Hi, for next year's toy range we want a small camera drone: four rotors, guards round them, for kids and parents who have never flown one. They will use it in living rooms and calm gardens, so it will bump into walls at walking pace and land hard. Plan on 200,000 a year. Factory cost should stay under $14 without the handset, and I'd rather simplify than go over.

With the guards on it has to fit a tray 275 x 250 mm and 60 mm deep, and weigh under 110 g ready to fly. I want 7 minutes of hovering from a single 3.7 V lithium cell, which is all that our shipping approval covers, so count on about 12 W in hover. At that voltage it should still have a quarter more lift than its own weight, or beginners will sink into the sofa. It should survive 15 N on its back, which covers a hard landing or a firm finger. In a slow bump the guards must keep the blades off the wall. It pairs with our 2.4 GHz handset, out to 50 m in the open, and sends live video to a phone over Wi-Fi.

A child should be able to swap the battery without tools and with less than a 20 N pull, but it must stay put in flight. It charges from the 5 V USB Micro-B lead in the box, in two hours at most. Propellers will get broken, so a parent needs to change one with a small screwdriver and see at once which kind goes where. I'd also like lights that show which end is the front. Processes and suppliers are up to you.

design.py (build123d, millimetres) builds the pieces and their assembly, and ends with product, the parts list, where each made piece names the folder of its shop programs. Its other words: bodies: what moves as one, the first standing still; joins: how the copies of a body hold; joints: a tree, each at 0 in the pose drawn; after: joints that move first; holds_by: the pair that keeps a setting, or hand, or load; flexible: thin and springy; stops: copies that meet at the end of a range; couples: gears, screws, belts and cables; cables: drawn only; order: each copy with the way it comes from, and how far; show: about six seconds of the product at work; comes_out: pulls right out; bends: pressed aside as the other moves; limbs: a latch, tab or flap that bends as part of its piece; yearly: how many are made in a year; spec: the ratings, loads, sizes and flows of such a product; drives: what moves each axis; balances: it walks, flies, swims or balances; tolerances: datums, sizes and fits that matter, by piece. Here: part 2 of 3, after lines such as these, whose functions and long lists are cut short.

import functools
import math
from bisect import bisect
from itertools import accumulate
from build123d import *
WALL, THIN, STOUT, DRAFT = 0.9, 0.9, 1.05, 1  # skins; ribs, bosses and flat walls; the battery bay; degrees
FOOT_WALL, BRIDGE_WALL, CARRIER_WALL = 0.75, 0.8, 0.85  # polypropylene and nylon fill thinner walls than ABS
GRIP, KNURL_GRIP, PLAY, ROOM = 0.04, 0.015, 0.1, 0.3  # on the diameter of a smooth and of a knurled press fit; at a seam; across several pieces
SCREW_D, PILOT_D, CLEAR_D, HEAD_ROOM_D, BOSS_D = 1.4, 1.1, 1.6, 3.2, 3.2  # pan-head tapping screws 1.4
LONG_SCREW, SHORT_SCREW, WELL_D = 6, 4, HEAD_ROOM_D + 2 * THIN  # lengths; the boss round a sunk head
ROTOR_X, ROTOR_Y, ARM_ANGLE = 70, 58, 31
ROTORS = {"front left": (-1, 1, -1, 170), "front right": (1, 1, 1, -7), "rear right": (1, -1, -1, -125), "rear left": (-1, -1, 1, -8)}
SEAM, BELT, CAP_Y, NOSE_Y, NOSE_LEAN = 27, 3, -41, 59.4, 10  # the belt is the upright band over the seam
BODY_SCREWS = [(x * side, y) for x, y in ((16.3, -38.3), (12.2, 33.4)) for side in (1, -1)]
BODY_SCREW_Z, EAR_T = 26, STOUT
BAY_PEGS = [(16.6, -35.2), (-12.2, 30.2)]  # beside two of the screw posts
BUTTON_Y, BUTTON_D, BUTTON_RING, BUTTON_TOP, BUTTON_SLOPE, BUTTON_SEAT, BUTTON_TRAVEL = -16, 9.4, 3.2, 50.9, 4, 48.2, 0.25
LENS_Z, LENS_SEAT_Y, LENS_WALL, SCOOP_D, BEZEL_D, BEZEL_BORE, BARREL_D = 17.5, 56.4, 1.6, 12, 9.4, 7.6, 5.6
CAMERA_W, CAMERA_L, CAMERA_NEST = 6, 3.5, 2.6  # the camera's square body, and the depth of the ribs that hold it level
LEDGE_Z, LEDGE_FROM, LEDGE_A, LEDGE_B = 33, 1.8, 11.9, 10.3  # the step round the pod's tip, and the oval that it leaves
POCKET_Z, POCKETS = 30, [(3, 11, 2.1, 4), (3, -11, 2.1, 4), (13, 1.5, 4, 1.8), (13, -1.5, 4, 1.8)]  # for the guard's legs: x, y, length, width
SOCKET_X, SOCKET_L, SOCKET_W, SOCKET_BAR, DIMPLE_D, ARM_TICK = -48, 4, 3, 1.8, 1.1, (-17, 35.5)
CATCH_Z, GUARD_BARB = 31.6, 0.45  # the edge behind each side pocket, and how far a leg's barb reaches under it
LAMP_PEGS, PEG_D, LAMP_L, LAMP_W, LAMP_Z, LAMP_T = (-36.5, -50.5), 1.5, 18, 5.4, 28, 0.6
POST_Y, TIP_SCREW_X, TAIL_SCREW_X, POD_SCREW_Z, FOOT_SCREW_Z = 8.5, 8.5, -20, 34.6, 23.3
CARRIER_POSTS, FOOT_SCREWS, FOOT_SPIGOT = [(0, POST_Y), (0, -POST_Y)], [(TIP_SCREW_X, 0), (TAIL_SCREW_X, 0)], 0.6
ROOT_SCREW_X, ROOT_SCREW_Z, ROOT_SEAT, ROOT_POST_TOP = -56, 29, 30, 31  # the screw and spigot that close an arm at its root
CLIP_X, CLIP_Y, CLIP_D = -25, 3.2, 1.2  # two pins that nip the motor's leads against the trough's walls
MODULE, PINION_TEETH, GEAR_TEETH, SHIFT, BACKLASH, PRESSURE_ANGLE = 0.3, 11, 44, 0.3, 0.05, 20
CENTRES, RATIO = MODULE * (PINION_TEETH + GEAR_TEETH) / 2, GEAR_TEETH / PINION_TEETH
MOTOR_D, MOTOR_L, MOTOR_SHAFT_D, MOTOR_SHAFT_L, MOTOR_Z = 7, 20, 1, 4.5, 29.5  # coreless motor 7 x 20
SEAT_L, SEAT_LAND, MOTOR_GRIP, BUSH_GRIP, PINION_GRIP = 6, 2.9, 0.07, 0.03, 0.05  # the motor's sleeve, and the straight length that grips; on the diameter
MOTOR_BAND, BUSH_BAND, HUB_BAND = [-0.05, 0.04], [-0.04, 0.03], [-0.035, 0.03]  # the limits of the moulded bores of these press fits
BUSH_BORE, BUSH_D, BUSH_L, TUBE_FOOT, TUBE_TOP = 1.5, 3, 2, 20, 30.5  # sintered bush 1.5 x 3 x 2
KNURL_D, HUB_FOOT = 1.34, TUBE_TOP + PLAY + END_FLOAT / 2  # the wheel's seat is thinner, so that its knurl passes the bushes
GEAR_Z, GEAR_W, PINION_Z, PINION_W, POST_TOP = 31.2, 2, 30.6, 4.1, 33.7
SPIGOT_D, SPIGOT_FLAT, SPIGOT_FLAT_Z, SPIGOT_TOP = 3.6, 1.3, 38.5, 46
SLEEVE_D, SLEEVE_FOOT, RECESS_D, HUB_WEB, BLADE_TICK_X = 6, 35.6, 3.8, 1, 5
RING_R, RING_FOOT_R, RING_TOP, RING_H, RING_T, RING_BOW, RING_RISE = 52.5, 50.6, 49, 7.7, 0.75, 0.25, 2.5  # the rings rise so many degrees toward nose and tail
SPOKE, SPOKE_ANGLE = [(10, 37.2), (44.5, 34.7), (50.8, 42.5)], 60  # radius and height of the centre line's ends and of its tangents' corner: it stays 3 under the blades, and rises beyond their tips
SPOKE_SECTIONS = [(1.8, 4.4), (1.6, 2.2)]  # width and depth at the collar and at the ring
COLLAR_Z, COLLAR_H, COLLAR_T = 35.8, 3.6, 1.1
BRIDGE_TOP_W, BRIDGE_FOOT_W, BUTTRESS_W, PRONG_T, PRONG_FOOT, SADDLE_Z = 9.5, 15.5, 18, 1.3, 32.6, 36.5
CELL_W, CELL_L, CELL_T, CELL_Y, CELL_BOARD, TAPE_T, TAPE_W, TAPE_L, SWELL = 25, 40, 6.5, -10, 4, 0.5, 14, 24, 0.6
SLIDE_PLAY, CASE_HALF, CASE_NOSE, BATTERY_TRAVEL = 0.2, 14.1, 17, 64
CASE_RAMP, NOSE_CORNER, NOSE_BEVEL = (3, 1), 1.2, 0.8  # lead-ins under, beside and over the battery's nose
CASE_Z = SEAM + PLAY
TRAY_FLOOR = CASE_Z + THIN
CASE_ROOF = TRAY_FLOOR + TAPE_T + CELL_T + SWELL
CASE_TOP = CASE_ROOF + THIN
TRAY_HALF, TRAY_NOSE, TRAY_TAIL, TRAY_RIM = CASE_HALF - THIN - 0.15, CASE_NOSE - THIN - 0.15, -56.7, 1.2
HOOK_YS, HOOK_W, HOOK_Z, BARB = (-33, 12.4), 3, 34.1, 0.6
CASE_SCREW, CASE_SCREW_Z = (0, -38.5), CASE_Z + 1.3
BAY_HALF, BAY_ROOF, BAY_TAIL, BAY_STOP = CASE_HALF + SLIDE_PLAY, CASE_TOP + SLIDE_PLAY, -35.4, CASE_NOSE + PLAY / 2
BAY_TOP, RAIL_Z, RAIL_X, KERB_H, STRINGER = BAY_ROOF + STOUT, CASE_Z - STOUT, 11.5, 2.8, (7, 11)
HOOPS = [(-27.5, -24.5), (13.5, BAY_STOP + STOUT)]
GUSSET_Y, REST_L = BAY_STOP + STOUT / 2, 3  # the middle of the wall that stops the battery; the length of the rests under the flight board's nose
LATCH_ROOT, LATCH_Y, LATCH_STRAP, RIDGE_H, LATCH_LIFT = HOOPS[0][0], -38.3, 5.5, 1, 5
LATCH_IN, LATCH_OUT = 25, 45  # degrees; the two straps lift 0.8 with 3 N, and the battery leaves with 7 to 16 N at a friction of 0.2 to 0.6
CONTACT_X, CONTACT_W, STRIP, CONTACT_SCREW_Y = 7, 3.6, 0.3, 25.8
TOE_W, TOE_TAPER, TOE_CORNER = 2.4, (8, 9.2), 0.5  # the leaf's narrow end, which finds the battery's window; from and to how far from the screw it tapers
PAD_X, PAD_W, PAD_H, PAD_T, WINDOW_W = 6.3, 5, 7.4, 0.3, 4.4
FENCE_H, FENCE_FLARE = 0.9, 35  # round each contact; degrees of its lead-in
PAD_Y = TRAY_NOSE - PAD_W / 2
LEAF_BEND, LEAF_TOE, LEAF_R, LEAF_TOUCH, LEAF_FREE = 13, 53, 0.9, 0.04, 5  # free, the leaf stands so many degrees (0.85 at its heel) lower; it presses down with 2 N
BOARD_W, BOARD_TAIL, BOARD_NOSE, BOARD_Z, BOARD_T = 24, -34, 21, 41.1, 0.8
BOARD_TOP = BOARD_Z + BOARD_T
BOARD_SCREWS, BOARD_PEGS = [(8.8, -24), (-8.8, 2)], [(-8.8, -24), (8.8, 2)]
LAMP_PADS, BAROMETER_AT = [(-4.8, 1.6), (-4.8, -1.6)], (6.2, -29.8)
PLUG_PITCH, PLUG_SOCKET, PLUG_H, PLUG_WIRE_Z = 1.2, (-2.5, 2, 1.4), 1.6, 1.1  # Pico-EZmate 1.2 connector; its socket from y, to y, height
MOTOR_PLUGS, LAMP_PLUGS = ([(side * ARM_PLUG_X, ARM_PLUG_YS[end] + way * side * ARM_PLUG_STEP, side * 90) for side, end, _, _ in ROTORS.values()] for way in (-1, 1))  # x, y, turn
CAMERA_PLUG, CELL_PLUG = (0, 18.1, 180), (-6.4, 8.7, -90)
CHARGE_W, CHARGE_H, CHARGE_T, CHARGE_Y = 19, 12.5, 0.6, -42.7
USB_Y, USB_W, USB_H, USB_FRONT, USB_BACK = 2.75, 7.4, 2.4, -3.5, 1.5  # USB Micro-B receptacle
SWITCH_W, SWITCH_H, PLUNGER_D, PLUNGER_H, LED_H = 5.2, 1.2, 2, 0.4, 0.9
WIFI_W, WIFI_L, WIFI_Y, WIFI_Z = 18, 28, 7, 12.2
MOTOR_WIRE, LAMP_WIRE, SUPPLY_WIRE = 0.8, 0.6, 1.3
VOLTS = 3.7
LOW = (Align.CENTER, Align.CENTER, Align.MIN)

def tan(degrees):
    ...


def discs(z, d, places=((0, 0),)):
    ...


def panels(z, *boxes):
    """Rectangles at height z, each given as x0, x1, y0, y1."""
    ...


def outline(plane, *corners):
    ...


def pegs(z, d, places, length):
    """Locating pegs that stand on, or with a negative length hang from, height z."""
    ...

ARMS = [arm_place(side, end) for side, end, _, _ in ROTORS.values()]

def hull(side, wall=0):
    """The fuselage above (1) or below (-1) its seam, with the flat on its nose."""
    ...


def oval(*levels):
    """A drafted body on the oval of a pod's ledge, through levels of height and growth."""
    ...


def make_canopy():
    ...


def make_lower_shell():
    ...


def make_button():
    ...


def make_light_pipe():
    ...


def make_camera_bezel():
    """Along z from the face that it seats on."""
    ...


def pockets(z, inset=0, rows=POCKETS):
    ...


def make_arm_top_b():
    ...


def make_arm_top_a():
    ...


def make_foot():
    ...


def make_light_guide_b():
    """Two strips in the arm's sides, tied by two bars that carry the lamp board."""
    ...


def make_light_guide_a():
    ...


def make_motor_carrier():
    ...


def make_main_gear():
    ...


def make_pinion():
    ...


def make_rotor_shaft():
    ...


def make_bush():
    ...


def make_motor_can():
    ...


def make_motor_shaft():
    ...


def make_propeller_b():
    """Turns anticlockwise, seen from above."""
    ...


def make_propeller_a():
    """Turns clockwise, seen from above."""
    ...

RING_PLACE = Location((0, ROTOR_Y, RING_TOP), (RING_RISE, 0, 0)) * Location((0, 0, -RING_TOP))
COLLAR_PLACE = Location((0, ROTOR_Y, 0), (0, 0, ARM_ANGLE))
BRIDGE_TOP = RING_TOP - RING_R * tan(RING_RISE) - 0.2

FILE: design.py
BRIDGE_FOOT = BRIDGE_TOP - RING_H + 0.7


def band_section():
    """The flared band of a ring."""
    lines = [[(RING_FOOT_R + d, RING_TOP - RING_H), ((RING_R + RING_FOOT_R) / 2 - RING_BOW + d, RING_TOP - RING_H / 2), (RING_R + d, RING_TOP)] for d in (-RING_T, 0)]
    with BuildSketch(Plane.XZ) as sketch:
        with BuildLine():
            for line in lines:
                ThreePointArc(*line)
            Line(lines[0][0], lines[1][0])
            Line(lines[0][2], lines[1][2])
        make_face()
    return sketch.sketch


@functools.cache
def ring_inside():
    """All that lies within the middle of a ring's band."""
    with BuildPart() as inside:
        revolve(outline(Plane.XZ, (0, 30), (RING_FOOT_R - RING_T / 2, 30), (RING_FOOT_R - RING_T / 2, RING_TOP - RING_H), ((RING_R + RING_FOOT_R - RING_T) / 2 - RING_BOW, RING_TOP - RING_H / 2),
                        (RING_R - RING_T / 2, RING_TOP), (0, RING_TOP)), Axis.Z)
    return inside.part


def bridge_section(wall):
    """The bridge between two rings, seen along them; with a wall, the room under it."""
    foot, top = BRIDGE_FOOT_W / 2 - 1.1 * wall, BRIDGE_TOP_W / 2 - 0.7 * wall
    return outline(Plane.XZ, (-foot, BRIDGE_FOOT - 1), (foot, BRIDGE_FOOT - 1), (top, BRIDGE_TOP - wall), (-top, BRIDGE_TOP - wall))


def make_guard():
    """Two rings and their bridge, about the middle between the two rotors of the right side."""
    with BuildPart() as spoke:
        with BuildLine(Plane.XZ) as path:
            Bezier(*SPOKE)
        for end, (width, depth) in enumerate(SPOKE_SECTIONS):
            with BuildSketch(Plane(path.line @ end, x_dir=(0, 1, 0), z_dir=path.line % end)):
                Ellipse(width / 2, depth / 2)
        sweep(multisection=True)
    with BuildPart() as ring:
        with PolarLocations(0, 3, ARM_ANGLE - SPOKE_ANGLE, 2 * SPOKE_ANGLE, endpoint=True):
            add(spoke.part)
        add(ring_inside(), mode=Mode.INTERSECT)
        revolve(band_section(), Axis.Z)
    with BuildPart() as half:
        with Locations(RING_PLACE):
            add(ring.part)
        with Locations(COLLAR_PLACE):
            add(oval((POCKET_Z, COLLAR_T / 2), (RING_TOP - RING_H, COLLAR_T / 2)), mode=Mode.SUBTRACT)
            add(collar())
            add(prongs())
    with BuildPart() as bridge:
        extrude(discs(BRIDGE_TOP, 2 * RING_R + 0.4, [(0, ROTOR_Y), (0, -ROTOR_Y)]), -RING_H, taper=-DRAFT)  # buttresses on the rings
        extrude(bridge_section(0), 9, both=True)
        extrude(panels(BRIDGE_FOOT, (-BUTTRESS_W / 2, BUTTRESS_W / 2, -12, 12)), RING_H, taper=-DRAFT, mode=Mode.INTERSECT)
        band = ring_inside().moved(RING_PLACE)
        extrude(bridge_section(BRIDGE_WALL), 12, both=True, mode=Mode.SUBTRACT)
        add([band, band.mirror(Plane.XZ)], mode=Mode.SUBTRACT)
    with BuildPart() as guard:
        add(half.part)
        mirror(about=Plane.XZ)
        add(bridge.part)
    return guard.part


def barb_ways():
    """Over each barb, the way out for the steel that forms its top."""
    with BuildPart() as ways:
        extrude(pockets(CATCH_Z - PLAY, 0, POCKETS[:2]), 9, taper=-DRAFT * 0.6)
        add(oval((CATCH_Z - 1, 0.24), (CATCH_Z + 10, 0.36)), mode=Mode.INTERSECT)
    return ways.part


def collar():
    """The half collar over a pod's tip, drafted both ways from the spokes, with a leg in each pocket. It springs open to let the side legs' barbs pass."""
    levels = [(z, abs(z - SPOKE[0][1]) * tan(DRAFT)) for z in (POCKET_Z, SPOKE[0][1], COLLAR_Z + COLLAR_H)]
    with BuildPart() as kept:
        extrude(panels(COLLAR_Z, (LEDGE_FROM - 1.5, 16, -15, 15)), COLLAR_H, taper=DRAFT)
        extrude(pockets(POCKET_Z + 0.5, PLAY), COLLAR_Z - POCKET_Z - 0.5, taper=-DRAFT * 0.9)
        extrude(pockets(POCKET_Z + 0.5, PLAY), -0.5, taper=20)  # lead-in
    with BuildPart() as barbs:
        extrude(pockets(POCKET_Z, 3 * PLAY, POCKETS[:2]), CATCH_Z - PLAY - POCKET_Z)
        add(oval((POCKET_Z - 1, 0.8), (CATCH_Z, 0.8)), mode=Mode.INTERSECT)
        add(oval((POCKET_Z, 0.35), (CATCH_Z - 0.3, -GUARD_BARB), (CATCH_Z, -GUARD_BARB)), mode=Mode.SUBTRACT)
    with BuildPart() as part:
        add(oval(*[(z, COLLAR_T + 2 * PLAY - draft) for z, draft in levels]))
        add(oval(*[(z, PLAY + draft) for z, draft in levels]), mode=Mode.SUBTRACT)
        add(kept.part, mode=Mode.INTERSECT)
        add(barb_ways(), mode=Mode.SUBTRACT)
        add(barbs.part)
    return part.part


FORK_HALF, FORK_L = SOCKET_BAR / 2 + PLAY + PRONG_T, SOCKET_L - 2 * PLAY


def prongs():
    """The fork under a ring, which straddles the bar between an arm's sockets and keeps the ring from turning."""
    x0, x1 = SOCKET_X - FORK_L / 2, SOCKET_X + FORK_L / 2
    with BuildPart() as fork:
        extrude(panels(SADDLE_Z, *[(x0, x1, side * (FORK_HALF - PRONG_T), side * FORK_HALF) for side in (1, -1)]), PRONG_FOOT - SADDLE_Z, taper=DRAFT * 0.6)
        chamfer(fork.edges().group_by(Axis.Z)[0], 0.3)
        neck = [(x0, 0), (x1, 0), (x1 - 0.1, 1), (x0 + 1.6, 1.8), (x0 + 1.1, 3.8), (x0 - 0.3, 5.8), (x0 - 0.35, 3.8)]
        extrude(outline(Plane.XZ, *[(x, SADDLE_Z + z) for x, z in neck]), FORK_HALF, both=True)
    return fork.part


# ======== Battery and bay
def bay_tunnel():
    """The battery's way under the two hoops."""
    (y0, y1), (y2, _) = HOOPS
    with BuildPart() as tunnel:
        extrude(panels(BAY_ROOF, (-BAY_HALF, BAY_HALF, y0 - 0.1, y1 + 0.1), (-BAY_HALF, BAY_HALF, y2 - 0.1, BAY_STOP - 0.05)), RAIL_Z - BAY_ROOF, taper=-DRAFT / 2)
    return tunnel.part


def bay_side():
    """The bay's right side: a rail with its kerb under the battery, a stringer over it, the latch's strap, two ears and a contact's bracket."""
    (x0, x1), (rear, front), outer = STRINGER, HOOPS, BAY_HALF + STOUT
    (rear_x, rear_y), (front_x, front_y) = BODY_SCREWS[::2]
    left, right = CONTACT_X - CONTACT_W / 2 - 0.2, CONTACT_X + CONTACT_W / 2 + 0.2
    with BuildPart() as side:
        extrude(outline(Plane.XY.offset(RAIL_Z), (BAY_HALF + 0.5, BAY_TAIL), (outer, BAY_TAIL), (outer, front[0] + 1), (BAY_HALF, front[0] + 1), (BAY_HALF, BAY_TAIL + 0.9)), KERB_H, dir=(0, 0, 1))
        for start, end in ((BAY_TAIL, rear[0] - 0.4), (rear[1] + 0.4, front[0] - 0.4)):  # each length of rail begins with a ramp
            extrude(outline(Plane.YZ.offset(RAIL_X), (start, RAIL_Z), (end, RAIL_Z), (end, CASE_Z), (start + 0.8, CASE_Z), (start, CASE_Z - 0.4)), outer - RAIL_X, dir=(1, 0, 0))
        extrude(panels(RAIL_Z, (0, RAIL_X, BAY_TAIL - 1, BAY_STOP)), STOUT, taper=-2 * DRAFT, mode=Mode.SUBTRACT)
        extrude(panels(BAY_ROOF, (x0, x1, LATCH_ROOT, BOARD_PEGS[1][1] + 2), (right, x1, LATCH_ROOT, front[1]), (x1 - LATCH_STRAP, x1, LATCH_Y, LATCH_ROOT + 1)), STOUT)
        extrude(panels(BAY_TOP, (x1 - STOUT - 0.05, x1, LATCH_ROOT, front[1])), 1.8, taper=DRAFT)  # the stringer's rib
        with BuildSketch(Plane.XY.offset(SEAM)):
            with Locations((rear_x, rear_y), (front_x, front_y)):
                Circle(1.9)
            add(panels(0, (BAY_HALF + 0.3, rear_x + 1.6, rear_y, BAY_TAIL + 1.7)))
            Polygon((outer, BAY_STOP + 0.1), (outer, front[1] + 2), (front_x + 1.7, front_y), (front_x - 1.6, front_y), (front_x - 1.6, front_y - 5), (front_x, BAY_STOP + 0.1), align=None)
        extrude(amount=EAR_T)
        extrude(discs(SEAM, CLEAR_D, BODY_SCREWS[::2]), EAR_T, mode=Mode.SUBTRACT)
        extrude(panels(BAY_TOP, (left - STOUT, left, BAY_STOP + 0.3, CONTACT_SCREW_Y + 1), (right, right + STOUT, BAY_STOP + 0.3, CONTACT_SCREW_Y + 1)), -2.6)
        extrude(panels(BAY_ROOF, (left - STOUT, right + STOUT, CONTACT_SCREW_Y - LEAF_FLANGE, CONTACT_SCREW_Y + 2.6)), STOUT)
        extrude(discs(BAY_ROOF, BOSS_D, [(CONTACT_X, CONTACT_SCREW_Y)]), -3.7, taper=DRAFT)
        extrude(discs(BAY_TOP, PILOT_D, [(CONTACT_X, CONTACT_SCREW_Y)]), -5, mode=Mode.SUBTRACT)
    return side.part


def make_battery_bay():
    outer, (x0, x1), (rear, front) = BAY_HALF + STOUT + PLAY, STRINGER, HOOPS
    notch = CONTACT_W / 2 + 0.2
    with BuildPart() as hoops:
        extrude(panels(RAIL_Z, *[(-outer, outer, y0, y1 + 0.1) for y0, y1 in HOOPS]), BAY_TOP - RAIL_Z, taper=DRAFT / 2)
        add(bay_tunnel(), mode=Mode.SUBTRACT)
        extrude(panels(BAY_ROOF, (-x1, x1, front[0] - 1, BAY_STOP - 0.05)), STOUT, mode=Mode.SUBTRACT)
        extrude(panels(RAIL_Z, (-x1, x1, front[0], front[1] + 1)), 6.5, taper=3, mode=Mode.SUBTRACT)  # the wall that stops the battery is an arch
        extrude(panels(BAY_TOP, (-x1, x1, front[1], front[1] + 1)), RAIL_Z - BAY_TOP, taper=-DRAFT / 2, mode=Mode.SUBTRACT)
        extrude(panels(CASE_ROOF - 0.4, *[(x - notch, x + notch, front[0], front[1] + 1) for x in (CONTACT_X, -CONTACT_X)]), 3, mode=Mode.SUBTRACT)  # the leaves pass over it
    with BuildPart() as bay:
        add(bay_side())
        mirror(about=Plane.YZ)
        add(hoops.part)
        heel = LATCH_Y + SLIDE_PLAY / tan(LATCH_OUT) - PLAY
        bar = [(heel, BAY_ROOF), (heel + STOUT / tan(LATCH_OUT), BAY_TOP), (heel - 0.4, BAY_TOP), (CAP_Y + 0.9, BAY_TOP + 0.9), (CAP_Y + 0.4, BAY_ROOF + 1.1), (heel - 0.6, BAY_ROOF)]
        extrude(outline(Plane.YZ, *bar), x1, both=True)  # the latch's bar drops behind the battery's ridge; its lip flares the mouth
        extrude(discs(SEAM, PEG_D, BAY_PEGS), EAR_T, mode=Mode.SUBTRACT)
        extrude(discs(BAY_TOP, BOSS_D, BOARD_SCREWS), BOARD_Z - BAY_TOP, taper=DRAFT)
        extrude(discs(BAY_TOP, 2.4, BOARD_PEGS), BOARD_Z - BAY_TOP, taper=DRAFT)
        rests = [(side * (x1 - STOUT - 0.05), side * x1, front[0], front[0] + REST_L) for side in (1, -1)] + [(-REST_L / 2, REST_L / 2, BAY_STOP, front[1])]
        extrude(panels(BAY_TOP, *rests), BOARD_Z - BAY_TOP, taper=DRAFT)  # these bear the board's nose while its plugs are pushed in
        add(pegs(BOARD_Z, PEG_D - PLAY, BOARD_PEGS, BOARD_T + 0.7))
        extrude(discs(BOARD_Z, PILOT_D, BOARD_SCREWS), -9, mode=Mode.SUBTRACT)
    return bay.part


def hook_windows():
    with BuildPart() as windows:
        with BuildSketch(Plane.YZ):
            with Locations(*[(y, HOOK_Z + 0.6) for y in HOOK_YS]):
                Rectangle(HOOK_W + 0.4, 1.4)
        extrude(amount=CASE_HALF + 2, both=True)
    return windows.part


def contact_windows():
    """Open to the nose, so that the bay's leaves wipe onto the contacts from above and don't push the battery out."""
    with BuildPart() as windows:
        extrude(panels(CASE_ROOF, *[(x - WINDOW_W / 2, x + WINDOW_W / 2, PAD_Y - PAD_W / 2 + 0.2, CASE_NOSE + 1) for x in (CONTACT_X, -CONTACT_X)]), 2, taper=-DRAFT)
    return windows.part


def contact_seats(z, grow):
    return panels(z, *[(x - PAD_H / 2 - grow, x + PAD_H / 2 + grow, PAD_Y - PAD_W / 2 - grow, CASE_NOSE - 0.5) for x in (PAD_X, -PAD_X)])

def case_plan(inset, tail):
    half, nose, corner = CASE_HALF - inset, CASE_NOSE - inset, NOSE_CORNER - 0.55 * inset
    return [(-half, tail), (half, tail), (half, nose - corner), (half - corner, nose), (corner - half, nose), (-half, nose - corner)]


CASE_RAMP_PLANE = Plane((0, CASE_NOSE - CASE_RAMP[0], CASE_Z), z_dir=(0, -CASE_RAMP[1], CASE_RAMP[0]))


@functools.cache
def battery_body(wall=0):
    """The tail cap and the cell's box in one; with a wall, their room."""
    with BuildPart() as body:
        add(hull(1, wall))
        split(bisect_by=Plane((0, CAP_Y - PLAY - wall, SEAM), z_dir=(0, 1, tan(0.6))), keep=Keep.BOTTOM)
        extrude(outline(Plane.XY.offset(SEAM), *case_plan(wall, CAP_Y - 3)), CASE_TOP - wall - SEAM, taper=DRAFT / 2)
    return body.part


def make_battery_cover():
    crest = LATCH_Y + RIDGE_H / tan(LATCH_OUT)
    ridge = [(LATCH_Y, CASE_TOP), (crest, CASE_TOP + RIDGE_H), (crest + 0.5, CASE_TOP + RIDGE_H), (crest + 0.5 + RIDGE_H / tan(LATCH_IN), CASE_TOP)]
    with BuildPart() as room:
        add(battery_body(THIN))
        extrude(discs(CASE_SCREW_Z + THIN, BOSS_D, [CASE_SCREW]), 7, taper=-DRAFT / 2, mode=Mode.SUBTRACT)
        ribs = [(x - THIN / 2, x + THIN / 2, CHARGE_Y - CHARGE_T - 0.8, CAP_Y) for x in (-5, 5)]
        extrude(panels(TRAY_FLOOR + CHARGE_H + PLAY, *ribs), 8, taper=-DRAFT * 0.6, mode=Mode.SUBTRACT)  # these bear the charge board against the plug's push
    with BuildPart() as fences:  # round the contacts
        extrude(contact_seats(CASE_ROOF, PLAY + THIN), -FENCE_H)
        extrude(contact_seats(CASE_ROOF, PLAY), -FENCE_H, mode=Mode.SUBTRACT)
        extrude(contact_seats(CASE_ROOF - PAD_T, PLAY), PAD_T - FENCE_H, taper=-FENCE_FLARE, mode=Mode.SUBTRACT)  # leads each contact in as the tray closes
    with BuildPart() as cover:
        add(battery_body())
        add(room.part, mode=Mode.SUBTRACT)
        split(bisect_by=Plane.XY.offset(CASE_Z))
        split(bisect_by=CASE_RAMP_PLANE)  # lifts the nose onto its rails
        extrude(outline(Plane.YZ, (CASE_NOSE - NOSE_BEVEL - 0.2, CASE_TOP + 0.2), (CASE_NOSE + 1, CASE_TOP + 0.2), (CASE_NOSE + 1, CASE_TOP - NOSE_BEVEL - 1)), CASE_HALF, both=True, mode=Mode.SUBTRACT)
        add([hook_windows(), contact_windows()], mode=Mode.SUBTRACT)
        add(fences.part)
        extrude(discs(CASE_SCREW_Z, PILOT_D, [CASE_SCREW]), CASE_ROOF - 0.5 - CASE_SCREW_Z, mode=Mode.SUBTRACT)
        extrude(outline(Plane.YZ, *ridge), STRINGER[1] - LATCH_STRAP - 0.5, both=True)  # for the latch
    return cover.part


def make_battery_tray():
    half, floor, inset, port_y = TRAY_HALF, TRAY_FLOOR, CASE_HALF - TRAY_HALF, CHARGE_Y - CHARGE_T - USB_H / 2
    with BuildPart() as tray:
        with BuildSketch(Plane.XY.offset(CASE_Z)):
            Polygon(*case_plan(inset, CAP_Y - 2), align=None)
            with BuildLine():
                edge = [(18.1, CAP_Y - 1.2), (17.5, -47), (16, -52), (14.3, -53.9), (11.7, -55.5), (7.5, TRAY_TAIL)]  # inside the cap's wall; the flat at the tail leaves room for the gate's stub
                for side in (1, -1):
                    Spline(*[(side * x, y) for x, y in edge])
                for x, y in (edge[0], edge[-1]):
                    Line((x, y), (-x, y))
            make_face()
            with Locations((0, -51.2)), GridLocations(3.6, 0, 7, 1):
                SlotOverall(7, 2.4, rotation=90, mode=Mode.SUBTRACT)  # vents for the charger, which also show its lamp
            with Locations((7, -36.4), (-7, -36.4)), GridLocations(3.6, 0, 2, 1):
                SlotOverall(8, 2.4, rotation=90, mode=Mode.SUBTRACT)  # and behind the cell
            with Locations((0, port_y)):
                RectangleRounded(USB_W + 0.4, USB_H + 0.4, 0.6, mode=Mode.SUBTRACT)  # for the USB Micro-B receptacle
        extrude(amount=THIN)
        with BuildSketch(Plane.XY.offset(floor)):
            Polygon(*case_plan(inset, CAP_Y - 6), align=None)
            Polygon(*case_plan(inset + THIN, CAP_Y - 7), align=None, mode=Mode.SUBTRACT)
        extrude(amount=TRAY_RIM)  # the rim stiffens the floor, and runs on the rails
        beside = (CELL_Y - CELL_L / 2 - 0.5, CELL_Y + CELL_L / 2 + 0.5)
        extrude(panels(floor + TAPE_T - PLAY, (-CASE_HALF, CASE_HALF, *beside)), TRAY_RIM, taper=-DRAFT, mode=Mode.SUBTRACT)  # along the cell it is lower than the tape, and never touches the pouch
        for side in (1, -1):
            hook = [(half - THIN, floor + TRAY_RIM), (half, floor + TRAY_RIM), (half + 0.05, HOOK_Z), (half + BARB, HOOK_Z), (half + BARB, HOOK_Z + 0.2), (half - 0.1, HOOK_Z + 1.2), (half - 0.83, HOOK_Z + 1.2)]
            for y in HOOK_YS:
                extrude(outline(Plane.XZ.offset(-y), *[(side * x, z) for x, z in hook]), HOOK_W / 2, both=True)
            x, edge_x = side * CONTACT_X, side * (CHARGE_W / 2 + PLAY)
            extrude(panels(floor, (x - 0.55, x + 0.55, PAD_Y - 2, TRAY_NOSE - 0.3)), CASE_ROOF - PAD_T - floor, taper=DRAFT * 0.6)  # bears a contact
            slot = (CHARGE_Y - CHARGE_T - PLAY, CHARGE_Y + PLAY)
            extrude(panels(floor, (edge_x - side, edge_x + side * THIN, slot[0] - THIN, slot[1] + THIN)), 3)  # holds an edge of the charge board
            extrude(panels(floor, (0, edge_x, *slot)), 3, mode=Mode.SUBTRACT)
        extrude(panels(floor, (-5, 5, CELL_Y - CELL_L / 2 - 0.5 - THIN, CELL_Y - CELL_L / 2 - 0.5)), 2.5)  # the cell's back stop
        extrude(discs(floor, WELL_D, [CASE_SCREW]), CASE_SCREW_Z + THIN - floor)
        extrude(discs(CASE_SCREW_Z, HEAD_ROOM_D, [CASE_SCREW]), -2, mode=Mode.SUBTRACT)
        extrude(discs(CASE_SCREW_Z, CLEAR_D, [CASE_SCREW]), THIN, mode=Mode.SUBTRACT)
        split(bisect_by=CASE_RAMP_PLANE)
    return tray.part


LEAF_L = (BAY_TOP - CASE_ROOF + LEAF_TOUCH - (2 * LEAF_R + STRIP) * (1 - math.cos(math.radians(LEAF_BEND)))) / math.sin(math.radians(LEAF_BEND))
LEAF_FLANGE, LEAF_TAB, LEAF_TIP = 2.4, 4, 2.4


def make_bay_contact():
    """A leaf spring about its screw hole, as it sits on the battery: down from its knee to its heel, then up into a toe that leads the battery in."""
    bend, toe = math.radians(LEAF_BEND), math.radians(LEAF_BEND - LEAF_TOE)

    def up(a):
        return Vector(-math.sin(a), math.cos(a))

    knee = Vector(-LEAF_FLANGE, -LEAF_R)
    heel = knee + up(bend) * (2 * LEAF_R + STRIP) - Vector(math.cos(bend), math.sin(bend)) * LEAF_L
    with BuildPart() as contact:
        with BuildSketch(Plane.YZ):
            with BuildLine():
                ends = []
                for t in (0, STRIP):
                    upper = [knee + up(a) * (LEAF_R + t) for a in (0, bend / 2, bend)]
                    lower = [heel - up(a) * (LEAF_R + STRIP - t) for a in (bend, (bend + toe) / 2, toe)]
                    ends.append((Vector(LEAF_TAB, t), lower[2] - Vector(math.cos(toe), math.sin(toe)) * LEAF_TIP))
                    Line(ends[-1][0], upper[0])
                    ThreePointArc(*upper)
                    Line(upper[2], lower[0])
                    ThreePointArc(*lower)
                    Line(lower[2], ends[-1][1])
                for a, b in zip(*ends):
                    Line(a, b)
            make_face()
        extrude(amount=CONTACT_W / 2, both=True)
        with BuildSketch() as plan:
            edge = [(CONTACT_W / 2, LEAF_TAB), (CONTACT_W / 2, -TOE_TAPER[0]), (TOE_W / 2, -TOE_TAPER[1]), (TOE_W / 2, heel.X - 2 * LEAF_TIP)]
            Polygon(*[(-x, y) for x, y in edge], *edge[::-1], align=None)
            fillet(plan.vertices().filter_by_position(Axis.Y, -TOE_TAPER[1], -TOE_TAPER[0]), TOE_CORNER)
        extrude(amount=LEAF_L, both=True, mode=Mode.INTERSECT)
        extrude(discs(0, CLEAR_D), STRIP, mode=Mode.SUBTRACT)
    return contact.part


SOLDER_HOLE_D, SOLDER_HOLE_Y, PAD_CORNER = 1, 2.1, 0.5


def make_battery_contact():
    with BuildPart() as contact:
        with BuildSketch():
            RectangleRounded(PAD_W, PAD_H, PAD_CORNER)
            with Locations((0, SOLDER_HOLE_Y)):
                Circle(SOLDER_HOLE_D / 2, mode=Mode.SUBTRACT)
        extrude(amount=PAD_T)
    return contact.part


def make_cell():
    with BuildPart() as cell:
        extrude(panels(0, (-CELL_W / 2, CELL_W / 2, -CELL_L / 2, CELL_L / 2 - CELL_BOARD)), CELL_T)
        fillet(cell.edges().filter_by(Axis.Y), 2)
        chamfer(cell.faces().sort_by(Axis.Y)[0].edges(), 0.4)
    return cell.part


def make_cell_protection():
    with BuildPart() as board:
        extrude(panels(0.8, (1 - CELL_W / 2, CELL_W / 2 - 1, CELL_L / 2 - CELL_BOARD, CELL_L / 2)), CELL_T - 1.6)
        fillet(board.edges().filter_by(Axis.X), 0.8)
    return board.part


def make_foam_tape():
    with BuildPart() as tape:
        with BuildSketch():
            RectangleRounded(TAPE_W, TAPE_L, 1)
        extrude(amount=TAPE_T)
    return tape.part


# ======== Electronics
FOAM_W, FOAM_T, BOARD_CORNER = 5, 3, 1.5


def make_barometer_pad():
    with BuildPart() as pad:
        with BuildSketch():
            RectangleRounded(FOAM_W, FOAM_W, 0.8)
        extrude(amount=FOAM_T)
    return pad.part


def make_flight_board():
    with BuildPart() as board:
        with BuildSketch():
            with Locations((0, (BOARD_TAIL + BOARD_NOSE) / 2)):
                RectangleRounded(BOARD_W, BOARD_NOSE - BOARD_TAIL, BOARD_CORNER)
        extrude(amount=BOARD_T)
        extrude(discs(0, CLEAR_D, BOARD_SCREWS), BOARD_T, mode=Mode.SUBTRACT)
        extrude(discs(0, PEG_D, BOARD_PEGS), BOARD_T, mode=Mode.SUBTRACT)
    return board.part


LAMP_X, LAMP_PITCH = sum(LAMP_PEGS) / 2, LAMP_PEGS[0] - LAMP_PEGS[1]


def make_lamp_board():
    with BuildPart() as board:
        with BuildSketch():
            RectangleRounded(LAMP_L, LAMP_W, BOARD_CORNER)
            with GridLocations(LAMP_PITCH, 0, 2, 1):
                Circle(PEG_D / 2, mode=Mode.SUBTRACT)
        extrude(amount=LAMP_T)
    return board.part


def make_charge_board():
    with BuildPart() as board:
        with BuildSketch():
            RectangleRounded(CHARGE_W, CHARGE_H, BOARD_CORNER, align=(Align.CENTER, Align.MIN))
        extrude(amount=CHARGE_T)
    return board.part


def make_charge_socket():
    """USB Micro-B receptacle, its mouth toward -y."""
    w, h = USB_W / 2, USB_H
    with BuildPart() as socket:
        for t, length, mode in ((0, USB_BACK - USB_FRONT, Mode.ADD), (0.25, 3.5, Mode.SUBTRACT)):
            extrude(outline(Plane.XZ.offset(-USB_FRONT), (t - w, t), (w - t, t), (w - t, h - 0.9), (w - 0.9, h - t), (0.9 - w, h - t), (t - w, h - 0.9)), length, dir=(0, 1, 0), mode=mode)
        extrude(panels(0.5, (-2.5, 2.5, USB_FRONT + 0.8, 0)), 0.6)  # tongue
    return socket.part


def plug_plan(z, ways):
    """The key on one corner lets a plug in only one way round. Its leads leave toward -y."""
    half, (y0, y1, _) = ways * PLUG_PITCH / 2 + 0.4, PLUG_SOCKET
    return outline(Plane.XY.offset(z), (-half, y0 + 0.4), (half, y0 + 0.4), (half, y1 - 0.5), (0.7 - half, y1 - 0.5), (-half, y1 - 1.2))


def make_socket(ways):
    """The plug is pressed in from above."""
    half, (y0, y1, high) = ways * PLUG_PITCH / 2, PLUG_SOCKET
    with BuildPart() as socket:
        extrude(panels(0, (-half - 0.9, half + 0.9, y0, y1)), high)
        extrude(plug_plan(0.3, ways), high, mode=Mode.SUBTRACT)
        extrude(panels(PLUG_WIRE_Z - MOTOR_WIRE / 2, (-half, half, y0, 0)), high, mode=Mode.SUBTRACT)  # for the leads
    return socket.part


def make_plug(ways):
    with BuildPart() as plug:
        extrude(plug_plan(0.3, ways), PLUG_H - 0.3)
        chamfer(plug.edges().group_by(Axis.Z)[0], 0.15)
    return plug.part


def make_switch_body():
    with BuildPart() as body:
        Box(SWITCH_W, SWITCH_W, SWITCH_H, align=LOW)
        chamfer(body.edges().filter_by(Axis.Z), 0.8)
        extrude(discs(SWITCH_H, PLUNGER_D + PLAY), -0.4 - BUTTON_TRAVEL, mode=Mode.SUBTRACT)
    return body.part


def make_switch_plunger():
    with BuildPart() as plunger:
        extrude(discs(SWITCH_H - 0.4, PLUNGER_D), PLUNGER_H + 0.4)
    return plunger.part


def make_camera_head():
    """Along z from the bezel's seat."""
    with BuildPart() as head:
        extrude(panels(-LENS_WALL, (-CAMERA_W / 2, CAMERA_W / 2, -CAMERA_W / 2, CAMERA_W / 2)), -CAMERA_L)
        extrude(discs(-LENS_WALL, BARREL_D), LENS_WALL + 0.6)
        extrude(discs(0, 3), 0.6, mode=Mode.SUBTRACT)
    return head.part


def make_camera_lens():
    with BuildPart() as lens:
        extrude(discs(0, 3), 0.6)
        fillet(lens.edges().group_by(Axis.Z)[-1], 0.4)
    return lens.part


def make_wifi_board():
    with BuildPart() as board:
        Box(WIFI_W, WIFI_L, BOARD_T, align=LOW)
        extrude(panels(BOARD_T, (-6.5, 6.5, -9, 6)), 1.8)  # shield can
        extrude(panels(BOARD_T, (-4, 4, WIFI_L / 2 - 4, WIFI_L / 2)), 1.2)  # socket of the flat cable
    return board.part


def make_screw(length):
    with BuildPart() as screw:
        revolve(outline(Plane.XZ, (0, -length), (0.15, -length), (SCREW_D / 2, 1.1 - length), (SCREW_D / 2, 0), (1.35, 0), (1.35, 0.65), (0.95, 1.15), (0, 1.15)), Axis.Z)
        for box in ((-0.75, 0.75, -0.17, 0.17), (-0.17, 0.17, -0.75, 0.75)):
            extrude(panels(1.15, box), -0.7, mode=Mode.SUBTRACT)  # cross recess
    return screw.part


# ======== Places
UPSIDE_DOWN = Rot(180, 0, 0)
HANDS = [hand for _, _, hand, _ in ROTORS.values()]
A_ARMS, B_ARMS = ([arm for arm, hand in zip(ARMS, HANDS) if hand == wanted] for wanted in (-1, 1))
SPINS = [Location((side * ROTOR_X, end * ROTOR_Y, 0), (0, 0, angle)) for side, end, _, angle in ROTORS.values()]
MOTOR_AT = Pos(-CENTRES, 0, MOTOR_Z)
LENS_AT = Location((0, LENS_SEAT_Y, LENS_Z), (-90, 0, 0))
CELL_AT = Pos(0, CELL_Y, TRAY_FLOOR + TAPE_T)
CHARGE_AT = Location((0, CHARGE_Y, TRAY_FLOOR), (90, 0, 0))
PADS_AT = [Location((side * PAD_X, PAD_Y, CASE_ROOF - PAD_T), (0, 0, side * 90)) for side in (1, -1)]
MOTOR_PLUGS_AT, LAMP_PLUGS_AT, (CAMERA_PLUG_AT,) = ([Location((x, y, BOARD_TOP), (0, 0, turn)) for x, y, turn in plugs] for plugs in (MOTOR_PLUGS, LAMP_PLUGS, [CAMERA_PLUG]))
CELL_PLUG_AT = CHARGE_AT * Location((*CELL_PLUG[:2], CHARGE_T), (0, 0, CELL_PLUG[2]))


def pinion_place(arm, spin):
    """On its motor, turned so that a gap meets the wheel's tooth."""
    turn = RATIO * (arm.orientation.Z + 180 - spin.orientation.Z) - 180 / PINION_TEETH
    return arm * Pos(-CENTRES, 0, 0) * Rot(0, 0, turn)


def spot(place, *point):
    return [round(v, 2) for v in (place * Pos(*point)).position]


def wire(d, finish, points, body="frame"):
    ways = [(Vector(*points[min(k + 1, len(points) - 1)]) - Vector(*points[max(k - 1, 0)])).normalized() for k in range(len(points))]
    return {"d": d, "finish": f"{finish} plastic", "through": [[body, list(point), [round(v, 3) for v in way]] for point, way in zip(points, ways)]}


def plug_lead(place, ways, way):
    """The last two points of the lead that ends in that way of a plug, counted from 0."""
    return [spot(place, (way - (ways - 1) / 2) * PLUG_PITCH, PLUG_SOCKET[0] + y, PLUG_WIRE_Z - drop) for y, drop in ((-0.9, 0.1), (0.4, 0))]


def arm_wires(k):
    """Motor and lamp leads of one arm: laid in its trough over the light guide, on the side of the keel that faces the board, then up beside the bay to their plugs."""
    (side, end, hand, _), arm = list(ROTORS.values())[k], ARMS[k]

    def rise(x, z, swing, lead):
        y = lead[0][1]
        return [(side * x, end * 19.6, z), (side * (x + swing), y + end * 2.2, z + 0.3), (side * (x + swing), y + end * 0.3, 32.8), (side * 16.3, y, 37), (side * 14.9, y, 40.7), *lead]

    wires = []
    for n, colour in enumerate(MOTOR_LEADS[hand]):
        drop = [(-CENTRES - 0.6 + 1.5 * n, 1.5 - 0.4 * n, MOTOR_Z - MOTOR_L + 0.4), (-7.5 + n, 1.8 - 0.6 * n, 7 + 0.4 * n), (-4.9 + 0.8 * n, 2.8 - 0.8 * n, 8.7), (-5.2 + 0.9 * n, 3.9 - 0.6 * n, 14), (-8.6 + n, 5.3, 20)]
        run = [(-10.6 + n, 4.7 + 0.4 * n, 25.6), (-14.5, 3.8 + 0.9 * n, 27.7), (-20, 3.7 + 0.9 * n, 27.8), (CLIP_X, CLIP_Y + 1 + 0.65 * n, 27.7 + 0.5 * n), *[(x, 3.6 + 0.9 * n, 28.5) for x in (-33, -44, -55, -64)]]
        wires.append(wire(MOTOR_WIRE, colour, [spot(arm, u, -hand * v, z) for u, v, z in drop + run] + rise(16.4 + 0.85 * n, 28.5, 0.8, plug_lead(MOTOR_PLUGS_AT[k], 2, n))))
    for n, ((u, v), colour) in enumerate(zip(LAMP_PADS, ("yellow", "green"))):
        far = v * hand > 0  # this one crosses the board
        run = [(LAMP_X + u, v, LAMP_Z + LAMP_T), (LAMP_X + u - 0.3, v - hand * 0.6, 30.2 + 0.8 * far), (-51, -hand * (2.9 - 0.6 * far), 30.5 + 0.8 * far), (-56, -hand * 3.6, 30.3 + 0.8 * far), (-63, -hand * 3.6, 30.3 + 0.8 * far)]
        wires.append(wire(LAMP_WIRE, colour, [spot(arm, *point) for point in run] + rise(15.95 + 0.6 * far, 30.3 + 0.8 * far, 0, plug_lead(LAMP_PLUGS_AT[k], 3, 2 * n))))
    return wires


def camera_wire(way, colour):
    """From the Wi-Fi board, up between the bay's contacts."""
    lead = plug_lead(CAMERA_PLUG_AT, 4, way)
    x = lead[0][0]
    return wire(LAMP_WIRE, colour, [(6.6 + 0.45 * x, WIFI_Y + 10 - 0.6 * x, WIFI_Z + BOARD_T), (5.5 + x / 2, 19 - 0.6 * x, 19), (1 + x, 24, 25), (x, 25.4, 33), (x, 24.6, 40.8), *lead])


def charge_wire(way, colour):
    """From the cell's protection board, back along the cell's upper edge and round the charge board."""
    x, z = [(-11.5, 35.25), (-12.2, 35.2), (-12.7, 34.7)][way]
    lead = plug_lead(CELL_PLUG_AT, 3, way)
    front, back = CELL_Y + CELL_L / 2, CELL_Y - CELL_L / 2
    run = [(-8.5 - way, front - 3 + way, 34.2), (x + 1.2, front - 3.3 + 0.7 * way, 35.15), (x, front - 6, z), (x, CELL_Y, z), (x, back + 1, z), (x + 1.3, back - 1.5, z - 0.2 * way),
           (-11, CAP_Y - 0.8, 34.9 - 0.7 * way), (-11.3, CHARGE_Y - 1, lead[0][2] - 1.5 + 0.5 * way)]
    return wire(LAMP_WIRE, colour, run + lead, "battery")


def drive_steps(k):
    """One drive, built aside round its carrier."""
    n, kind, twin = k + 1, "A" if HANDS[k] < 0 else "B", k // 2 + 1
    motor = [{"put": [f"Motor {kind} can-{twin}", f"Motor {kind} shaft-{twin}"]}, {"put": [f"Pinion-{n}"], "from": UP, "travel": 8}]
    return {"group": f"drive {n}", "steps": [
        {"put": [f"Motor carrier-{n}"]}, {"put": [f"Bush-{2 * n - 1}"], "from": DOWN, "travel": 6}, {"put": [f"Bush-{2 * n}"], "from": UP, "travel": 8},
        {"group": f"motor {n}", "steps": motor}, {"put": [f"@motor {n}"], "from": DOWN, "travel": 20},
        {"put": [f"Rotor shaft-{n}"], "from": DOWN, "travel": 30}, {"put": [f"Main gear-{n}"], "from": UP, "travel": 10}]}


def press_bores(band, d, *places):
    """Moulded bores that are gauged to the band's limits, each by a point on its axis."""
    return [{"at": list(place), "d": round(d, 3), "size": band} for place in places]


def copies(name, first, last):
    return [f"{name}-{n}" for n in range(first, last + 1)]


if __name__ == "__main__":
    screw, short_screw, can, motor_shaft, bush = make_screw(LONG_SCREW), make_screw(SHORT_SCREW), make_motor_can(), make_motor_shaft(), make_bush()
    foot, carrier, gear, pinion, shaft, guard = make_foot(), make_motor_carrier(), make_main_gear(), make_pinion(), make_rotor_shaft(), make_guard()
    top_a, top_b, guide_a, guide_b = make_arm_top_a(), make_arm_top_b(), make_light_guide_a(), make_light_guide_b()
    propeller_a, propeller_b, lamp_board, tape = make_propeller_a(), make_propeller_b(), make_lamp_board(), make_foam_tape()
    bay_contact, battery_contact = make_bay_contact(), make_battery_contact()
    socket_2, socket_3, socket_4, plug_2, plug_3, plug_4 = make_socket(2), make_socket(3), make_socket(4), make_plug(2), make_plug(3), make_plug(4)
    assembly = Compound(children=[
        make_lower_shell(),  # Lower shell-1
        make_canopy(),  # Canopy-1
        *[arm * top_a for arm in A_ARMS],  # Arm top A
        *[arm * top_b for arm in B_ARMS],  # Arm top B
        *[arm * foot for arm in ARMS],  # Foot
        *[arm * guide_a for arm in A_ARMS],  # Light guide A
        *[arm * guide_b for arm in B_ARMS],  # Light guide B
        *[arm * Pos(LAMP_X, 0, LAMP_Z) * lamp_board for arm in ARMS[:2]],  # Front lamp board
        *[arm * Pos(LAMP_X, 0, LAMP_Z) * lamp_board for arm in ARMS[2:]],  # Rear lamp board
        *[arm * carrier for arm in ARMS],  # Motor carrier
        *[arm * Pos(0, 0, z) * bush for arm in ARMS for z in (TUBE_FOOT - PLAY, TUBE_TOP - BUSH_L + PLAY)],  # Bush
        *[arm * MOTOR_AT * can for arm in A_ARMS],  # Motor A can
        *[arm * MOTOR_AT * motor_shaft for arm in A_ARMS],  # Motor A shaft
        *[arm * MOTOR_AT * can for arm in B_ARMS],  # Motor B can
        *[arm * MOTOR_AT * motor_shaft for arm in B_ARMS],  # Motor B shaft
        *[pinion_place(arm, spin) * pinion for arm, spin in zip(ARMS, SPINS)],  # Pinion
        *[spin * gear for spin in SPINS],  # Main gear
        *[spin * shaft for spin in SPINS],  # Rotor shaft
        *[spin * propeller_a for spin in SPINS[::2]],  # Propeller A
        *[spin * propeller_b for spin in SPINS[1::2]],  # Propeller B
        Location((ROTOR_X, 0, 0)) * guard,  # Guard-1
        Location((-ROTOR_X, 0, 0), (0, 0, 180)) * guard,  # Guard-2
        make_battery_bay(),  # Battery bay-1
        *[Pos(side * CONTACT_X, CONTACT_SCREW_Y, BAY_TOP) * bay_contact for side in (1, -1)],  # Bay contact
        Pos(0, 0, BOARD_Z) * make_flight_board(),  # Flight board-1
        Pos(*BAROMETER_AT, BOARD_TOP) * make_barometer_pad(),  # Barometer pad-1
        Pos(0, BUTTON_Y, BOARD_TOP) * make_switch_body(),  # Switch body-1
        Pos(0, BUTTON_Y, BOARD_TOP) * make_switch_plunger(),  # Switch plunger-1
        *[place * socket_2 for place in MOTOR_PLUGS_AT],  # Two-way socket
        *[place * plug_2 for place in MOTOR_PLUGS_AT],  # Two-way plug
        *[place * socket_3 for place in LAMP_PLUGS_AT + [CELL_PLUG_AT]],  # Three-way socket
        *[place * plug_3 for place in LAMP_PLUGS_AT + [CELL_PLUG_AT]],  # Three-way plug
        CAMERA_PLUG_AT * socket_4,  # Four-way socket-1
        CAMERA_PLUG_AT * plug_4,  # Four-way plug-1
        Pos(0, BUTTON_Y, 0) * make_button(),  # Button-1
        make_light_pipe(),  # Light pipe-1
        LENS_AT * make_camera_bezel(),  # Camera bezel-1
        LENS_AT * make_camera_head(),  # Camera head-1
        LENS_AT * make_camera_lens(),  # Camera lens-1
        Pos(0, WIFI_Y, WIFI_Z) * make_wifi_board(),  # WiFi board-1
        Pos(0, WIFI_Y, WIFI_Z - TAPE_T) * tape,  # Foam tape-1
        make_battery_cover(),  # Battery cover-1
        make_battery_tray(),  # Battery tray-1
        CELL_AT * Pos(0, -CELL_BOARD / 2, -TAPE_T) * tape,  # Foam tape-2
        CELL_AT * make_cell(),  # Cell-1
        CELL_AT * make_cell_protection(),  # Cell protection-1
        *[place * battery_contact for place in PADS_AT],  # Battery contact
        CHARGE_AT * make_charge_board(),  # Charge board-1
        CHARGE_AT * Pos(0, USB_Y, CHARGE_T) * make_charge_socket(),  # Charge socket-1
        *[arm * Pos(x, 0, FOOT_SCREW_Z) * UPSIDE_DOWN * screw for arm in ARMS for x, _ in FOOT_SCREWS],  # Screw
        *[Pos(x, y, BODY_SCREW_Z) * UPSIDE_DOWN * screw for x, y in BODY_SCREWS],  # Screw
        *[arm * Pos(x, y, POD_SCREW_Z) * short_screw for arm in ARMS for x, y in CARRIER_POSTS],  # Short screw
        *[spin * Pos(0, 0, SPIGOT_TOP + HUB_WEB) * short_screw for spin in SPINS],  # Short screw
        *[Pos(x, y, BOARD_TOP) * short_screw for x, y in BOARD_SCREWS],  # Short screw
        *[Pos(side * CONTACT_X, CONTACT_SCREW_Y, BAY_TOP + STRIP) * short_screw for side in (1, -1)],  # Short screw
        *[arm * Pos(ROOT_SCREW_X, 0, ROOT_SCREW_Z) * UPSIDE_DOWN * short_screw for arm in ARMS],  # Short screw
        Pos(*CASE_SCREW, CASE_SCREW_Z) * UPSIDE_DOWN * short_screw,  # Short screw-21
    ])

UP, DOWN = [0, 0, 1], [0, 0, -1]
BLACK, SATIN, SMOKE, GREY = "#151517 plastic", "#2b2b2e plastic", "#26262a plastic", "#8b8d91 plastic"  # grey marks the A propellers and their pods
MOTOR_OHMS, MOTOR_KT, IDLE_AMPS, RATED_AMPS, LIMIT_AMPS, GEAR_SHARE = 0.55, 0.00063, 0.1, 1.2, 1.9, 0.9  # the motor's N m an ampere; what the gears pass
MOTOR = f"coreless motor 7 x 20, plain shaft 1, {VOLTS} V, 55000 rpm, {MOTOR_OHMS} ohm, {RATED_AMPS} A"
# The single mesh turns each rotor against its motor: the clockwise A rotors take anticlockwise motors, and the B rotors clockwise ones.
MOTOR_LEADS = {-1: ("white", "black"), 1: ("red", "blue")}  # by the rotor's hand: plus, minus
MOTOR_A, MOTOR_B = (f"{MOTOR}, {way} seen on the shaft, {MOTOR_LEADS[hand][0]} (plus) and {MOTOR_LEADS[hand][1]} leads" for hand, way in ((-1, "anticlockwise"), (1, "clockwise")))
CELL = "lithium polymer pouch cell 652540, 3.7 V, 450 mAh, 25C, with 12 milliohm protection board and 10k thermistor"
CAMERA, SWITCH = "camera head 480p, 6 x 6, with lens and flat cable", "tact switch 5.2 x 5.2 x 1.6, 2.6 N, with its own return spring"
WAYS = {"Two-way": (2, 4), "Three-way": (3, 5), "Four-way": (4, 1)}  # ways and copies of each connector
EACH = [(name, k + 1, "A" if HANDS[k] < 0 else "B", k // 2 + 1) for k, name in enumerate(ROTORS)]
LAMP_BOARDS = copies("Front lamp board", 1, 2) + copies("Rear lamp board", 1, 2)
BOARD_SOCKETS = copies("Two-way socket", 1, 4) + copies("Three-way socket", 1, 4) + ["Four-way socket-1"]
# Hover takes 24 g of thrust a rotor: 7300 rpm, 2.25 mN m, 1.1 A. Cell, protection and contacts have 0.08 ohm, and each motor's leads, plug, MOSFET and shunt 0.085.
# Full throttle then gives 8700 rpm, 1.45 A and 34 g a rotor at 3.7 V, 1.4 times the weight in all; on a full cell 9600 rpm, 1.75 A and 41 g, 1.7 times.
# The peak torque is that of the current limit, which a rotor meets only while it speeds up.
RATED_TORQUE, PEAK_TORQUE = (round(MOTOR_KT * (amps - IDLE_AMPS) * RATIO * GEAR_SHARE, 4) for amps in (RATED_AMPS, LIMIT_AMPS))
FULL_RPM = 8700

product = {
    "name": "Toy camera quadcopter with ring guards",
    "yearly": 200000,
    "pieces": {
        "Lower shell": {"folder": "lower_shell", "material": "ABS", "finish": BLACK},
        "Canopy": {"folder": "canopy", "material": "ABS", "finish": BLACK},
        "Arm top A": {"folder": "arm_top_a", "material": "ABS", "finish": GREY},
        "Arm top B": {"folder": "arm_top_b", "material": "ABS", "finish": BLACK},
        "Foot": {"folder": "foot", "material": "PP", "finish": BLACK},
        "Light guide A": {"folder": "light_guide_a", "material": "PC", "finish": SMOKE},
        "Light guide B": {"folder": "light_guide_b", "material": "PC", "finish": SMOKE},
        "Front lamp board": {"folder": "front_lamp_board", "material": "FR4", "finish": "green"},
        "Rear lamp board": {"folder": "rear_lamp_board", "material": "FR4", "finish": "green"},
        "Motor carrier": {"folder": "motor_carrier", "material": "PA6-GF30", "finish": BLACK},
        "Pinion": {"folder": "pinion", "material": "PA6", "finish": "white plastic"},
        "Main gear": {"folder": "main_gear", "material": "acetal (POM)", "finish": "white plastic"},
        "Rotor shaft": {"folder": "rotor_shaft", "material": "bolt steel 23MnB4", "finish": "steel"},
        "Propeller A": {"folder": "propeller_a", "material": "PP", "finish": GREY},
        "Propeller B": {"folder": "propeller_b", "material": "PP", "finish": SATIN},
        "Guard": {"folder": "guard", "material": "PP", "finish": "#1e1e20 plastic"},
        "Battery bay": {"folder": "battery_bay", "material": "ABS", "finish": BLACK},
        "Battery cover": {"folder": "battery_cover", "material": "ABS", "finish": BLACK},
        "Battery tray": {"folder": "battery_tray", "material": "ABS", "finish": BLACK},
        "Bay contact": {"folder": "bay_contact", "material": "phosphor bronze", "finish": "gold", "flexible": True},
        "Battery contact": {"folder": "battery_contact", "material": "phosphor bronze", "finish": "gold"},
        "Flight board": {"folder": "flight_board", "material": "FR4", "finish": "green"},
        "Charge board": {"folder": "charge_board", "material": "FR4", "finish": "green"},
        "Barometer pad": {"folder": "barometer_pad", "material": "foam", "finish": "black foam"},

        "Foam tape": {"folder": "foam_tape", "material": "foam", "finish": "black foam"},
        "Button": {"folder": "button", "material": "ABS", "finish": SATIN},
        "Light pipe": {"folder": "light_pipe", "material": "PC", "finish": "white plastic"},
        "Camera bezel": {"folder": "camera_bezel", "material": "ABS", "finish": BLACK},
        "Bush": {"bought": "oiled sintered bronze bush 1.5 x 3 x 2", "material": "sintered bronze", "finish": "bronze", "grams": 0.07},
        "Motor A can": {"bought": MOTOR_A, "material": "steel, nickel plated", "finish": "nickel", "grams": 3.3},
        "Motor A shaft": {"bought": MOTOR_A, "material": "stainless steel", "finish": "steel", "grams": 0.18},
        "Motor B can": {"bought": MOTOR_B, "material": "steel, nickel plated", "finish": "nickel", "grams": 3.3},
        "Motor B shaft": {"bought": MOTOR_B, "material": "stainless steel", "finish": "steel", "grams": 0.18},
        "Cell": {"bought": CELL, "material": "cell in aluminium foil", "finish": "aluminium", "grams": 11},
        "Cell protection": {"bought": CELL, "material": "polyimide tape over a board", "finish": "yellow", "grams": 0.7},
        "Switch body": {"bought": SWITCH, "material": "plastic and steel", "finish": "steel", "grams": 0.08},
        "Switch plunger": {"bought": SWITCH, "material": "brass", "finish": "brass", "grams": 0.02},
        "Camera head": {"bought": CAMERA, "material": "plastic", "finish": "black plastic", "grams": 0.4},
        "Camera lens": {"bought": CAMERA, "material": "glass", "finish": "clear", "grams": 0.01},
        "WiFi board": {"bought": "Wi-Fi video module 18 x 28, 3 to 4.2 V, 0.8 W, with serial port", "material": "FR4", "finish": "blue", "grams": 2},
        **{f"{name} socket": {"bought": f"wire-to-board connector 1.2, top-entry socket, {ways} ways, 2 A", "material": "plastic and brass", "finish": "#e4dcc4 plastic", "grams": round(0.015 + 0.012 * ways, 3)}
           for name, (ways, _) in WAYS.items()},
        **{f"{name} plug": {"bought": f"wire-to-board connector 1.2, keyed crimp plug, {ways} ways, 2 A", "material": "plastic and brass", "finish": "black plastic", "grams": round(0.005 + 0.012 * ways, 3)}
           for name, (ways, _) in WAYS.items()},
        "Charge socket": {"bought": "USB Micro-B receptacle, 5 V 1.8 A", "material": "steel and plastic", "finish": "nickel", "grams": 0.2},
        "Screw": {"bought": f"TAPPING {SCREW_D}x{LONG_SCREW}", "finish": "blackened steel"},
        "Short screw": {"bought": f"TAPPING {SCREW_D}x{SHORT_SCREW}", "finish": "blackened steel"},
    },
    "bodies": {
        "frame": ["Lower shell-1"],
        **{f"{name} rotor": [f"Propeller {kind}-{twin}", f"Main gear-{n}", f"Rotor shaft-{n}", f"Short screw-{8 + n}"] for name, n, kind, twin in EACH},
        **{f"{name} motor": [f"Motor {kind} shaft-{twin}", f"Pinion-{n}"] for name, n, kind, twin in EACH},
        "battery": ["Battery cover-1", "Battery tray-1", "Cell-1", "Cell protection-1", "Foam tape-2", *copies("Battery contact", 1, 2),
                    "Charge board-1", "Charge socket-1", "Three-way socket-5", "Three-way plug-5", "Short screw-21"],
        "button": ["Button-1", "Switch plunger-1"],
    },
    "joins": [
        *[join for name, n, kind, twin in EACH for join in (
            [f"Motor {kind} can-{twin}", f"Motor carrier-{n}", "press"], [f"Pinion-{n}", f"Motor {kind} shaft-{twin}", "press"],
            [f"Bush-{2 * n - 1}", f"Motor carrier-{n}", "press"], [f"Bush-{2 * n}", f"Motor carrier-{n}", "press"], [f"Main gear-{n}", f"Rotor shaft-{n}", "press"],
            [f"Guard-{1 if 'right' in name else 2}", f"Arm top {kind}-{twin}", "snap"])],
        ["Light pipe-1", "Canopy-1", "press"], ["Camera bezel-1", "Lower shell-1", "glue"], ["Camera head-1", "Lower shell-1", "glue"],
        ["Foam tape-1", "Lower shell-1", "glue"], ["WiFi board-1", "Foam tape-1", "glue"], ["Foam tape-2", "Battery tray-1", "glue"], ["Cell-1", "Foam tape-2", "glue"],
        ["Battery cover-1", "Battery tray-1", "snap"], ["Barometer pad-1", "Flight board-1", "glue"], ["Switch body-1", "Flight board-1", "solder"],
        *[[socket, "Flight board-1", "solder"] for socket in BOARD_SOCKETS], ["Three-way socket-5", "Charge board-1", "solder"], ["Charge socket-1", "Charge board-1", "solder"],
        *[[f"{name} plug-{n}", f"{name} socket-{n}", "press"] for name, (_, count) in WAYS.items() for n in range(1, count + 1)],
    ],
    "joints": [
        *[{"name": f"{name} rotor", "type": "hinge", "on": "frame", "moves": f"{name} rotor", "at": spot(ARMS[n - 1], 0, 0, GEAR_Z), "axis": UP} for name, n, _, _ in EACH],
        *[{"name": f"{name} motor", "type": "hinge", "on": "frame", "moves": f"{name} motor", "at": spot(ARMS[n - 1], -CENTRES, 0, GEAR_Z), "axis": UP} for name, n, _, _ in EACH],
        {"name": "battery", "type": "slide", "on": "frame", "moves": "battery", "at": [0, 0, CASE_Z + 5], "axis": [0, -1, 0], "range": [0, BATTERY_TRAVEL], "comes_out": True,
         "holds_by": ["Battery bay-1", "Battery cover-1"], "after": {"latch": LATCH_LIFT}},  # the push or pull on the battery itself cams the latch over the ridge
        {"name": "button", "type": "slide", "on": "frame", "moves": "button", "at": [0, BUTTON_Y, BUTTON_SEAT], "axis": DOWN, "range": [-ROOM, BUTTON_TRAVEL],
         "holds_by": ["Switch body-1", "Switch plunger-1"]},
    ],
    "limbs": [{"name": "latch", "of": "Battery bay-1", "box": [[-STRINGER[1] - 0.5, CAP_Y, CASE_TOP], [STRINGER[1] + 0.5, LATCH_ROOT - 0.1, BAY_TOP + 1.5]],
               "at": [0, LATCH_ROOT - 0.1, BAY_ROOF + STOUT / 2], "axis": [-1, 0, 0], "range": [0, LATCH_LIFT]}],
    "stops": [{"joint": "battery", "at": 0, "between": ["Battery cover-1", "Battery bay-1"]}, {"joint": "button", "at": -ROOM, "between": ["Button-1", "Canopy-1"]},
              {"joint": "button", "at": BUTTON_TRAVEL, "between": ["Switch plunger-1", "Switch body-1"]}],
    "bends": [[f"Bay contact-{n}", f"Battery contact-{n}"] for n in (1, 2)],
    "couples": [{"follows": f"{name} motor", "drive": f"{name} rotor", "ratio": -RATIO, "between": [f"Pinion-{n}", f"Main gear-{n}"]} for name, n, _, _ in EACH],
    "drives": [{"joint": f"{name} rotor", "by": [f"Motor {kind} can-{twin}", f"Motor {kind} shaft-{twin}"], "rated": RATED_TORQUE, "peak": PEAK_TORQUE, "speed": FULL_RPM * 6, "brake": False}
               for name, _, kind, twin in EACH],
    "balances": True,
    "tolerances": {
        "Motor carrier": {"features": press_bores(MOTOR_BAND, MOTOR_D - MOTOR_GRIP, (-CENTRES, 0, MOTOR_Z - SEAT_LAND / 2))
                          + press_bores(BUSH_BAND, BUSH_D - BUSH_GRIP, (0, 0, TUBE_FOOT + BUSH_L / 2), (0, 0, TUBE_TOP - BUSH_L / 2))},
        "Pinion": {"features": press_bores(HUB_BAND, MOTOR_SHAFT_D - PINION_GRIP, (0, 0, GEAR_Z + GEAR_W / 2))},
        "Main gear": {"features": press_bores(HUB_BAND, KNURL_D - KNURL_GRIP, (0, 0, GEAR_Z + GEAR_W))},
    },
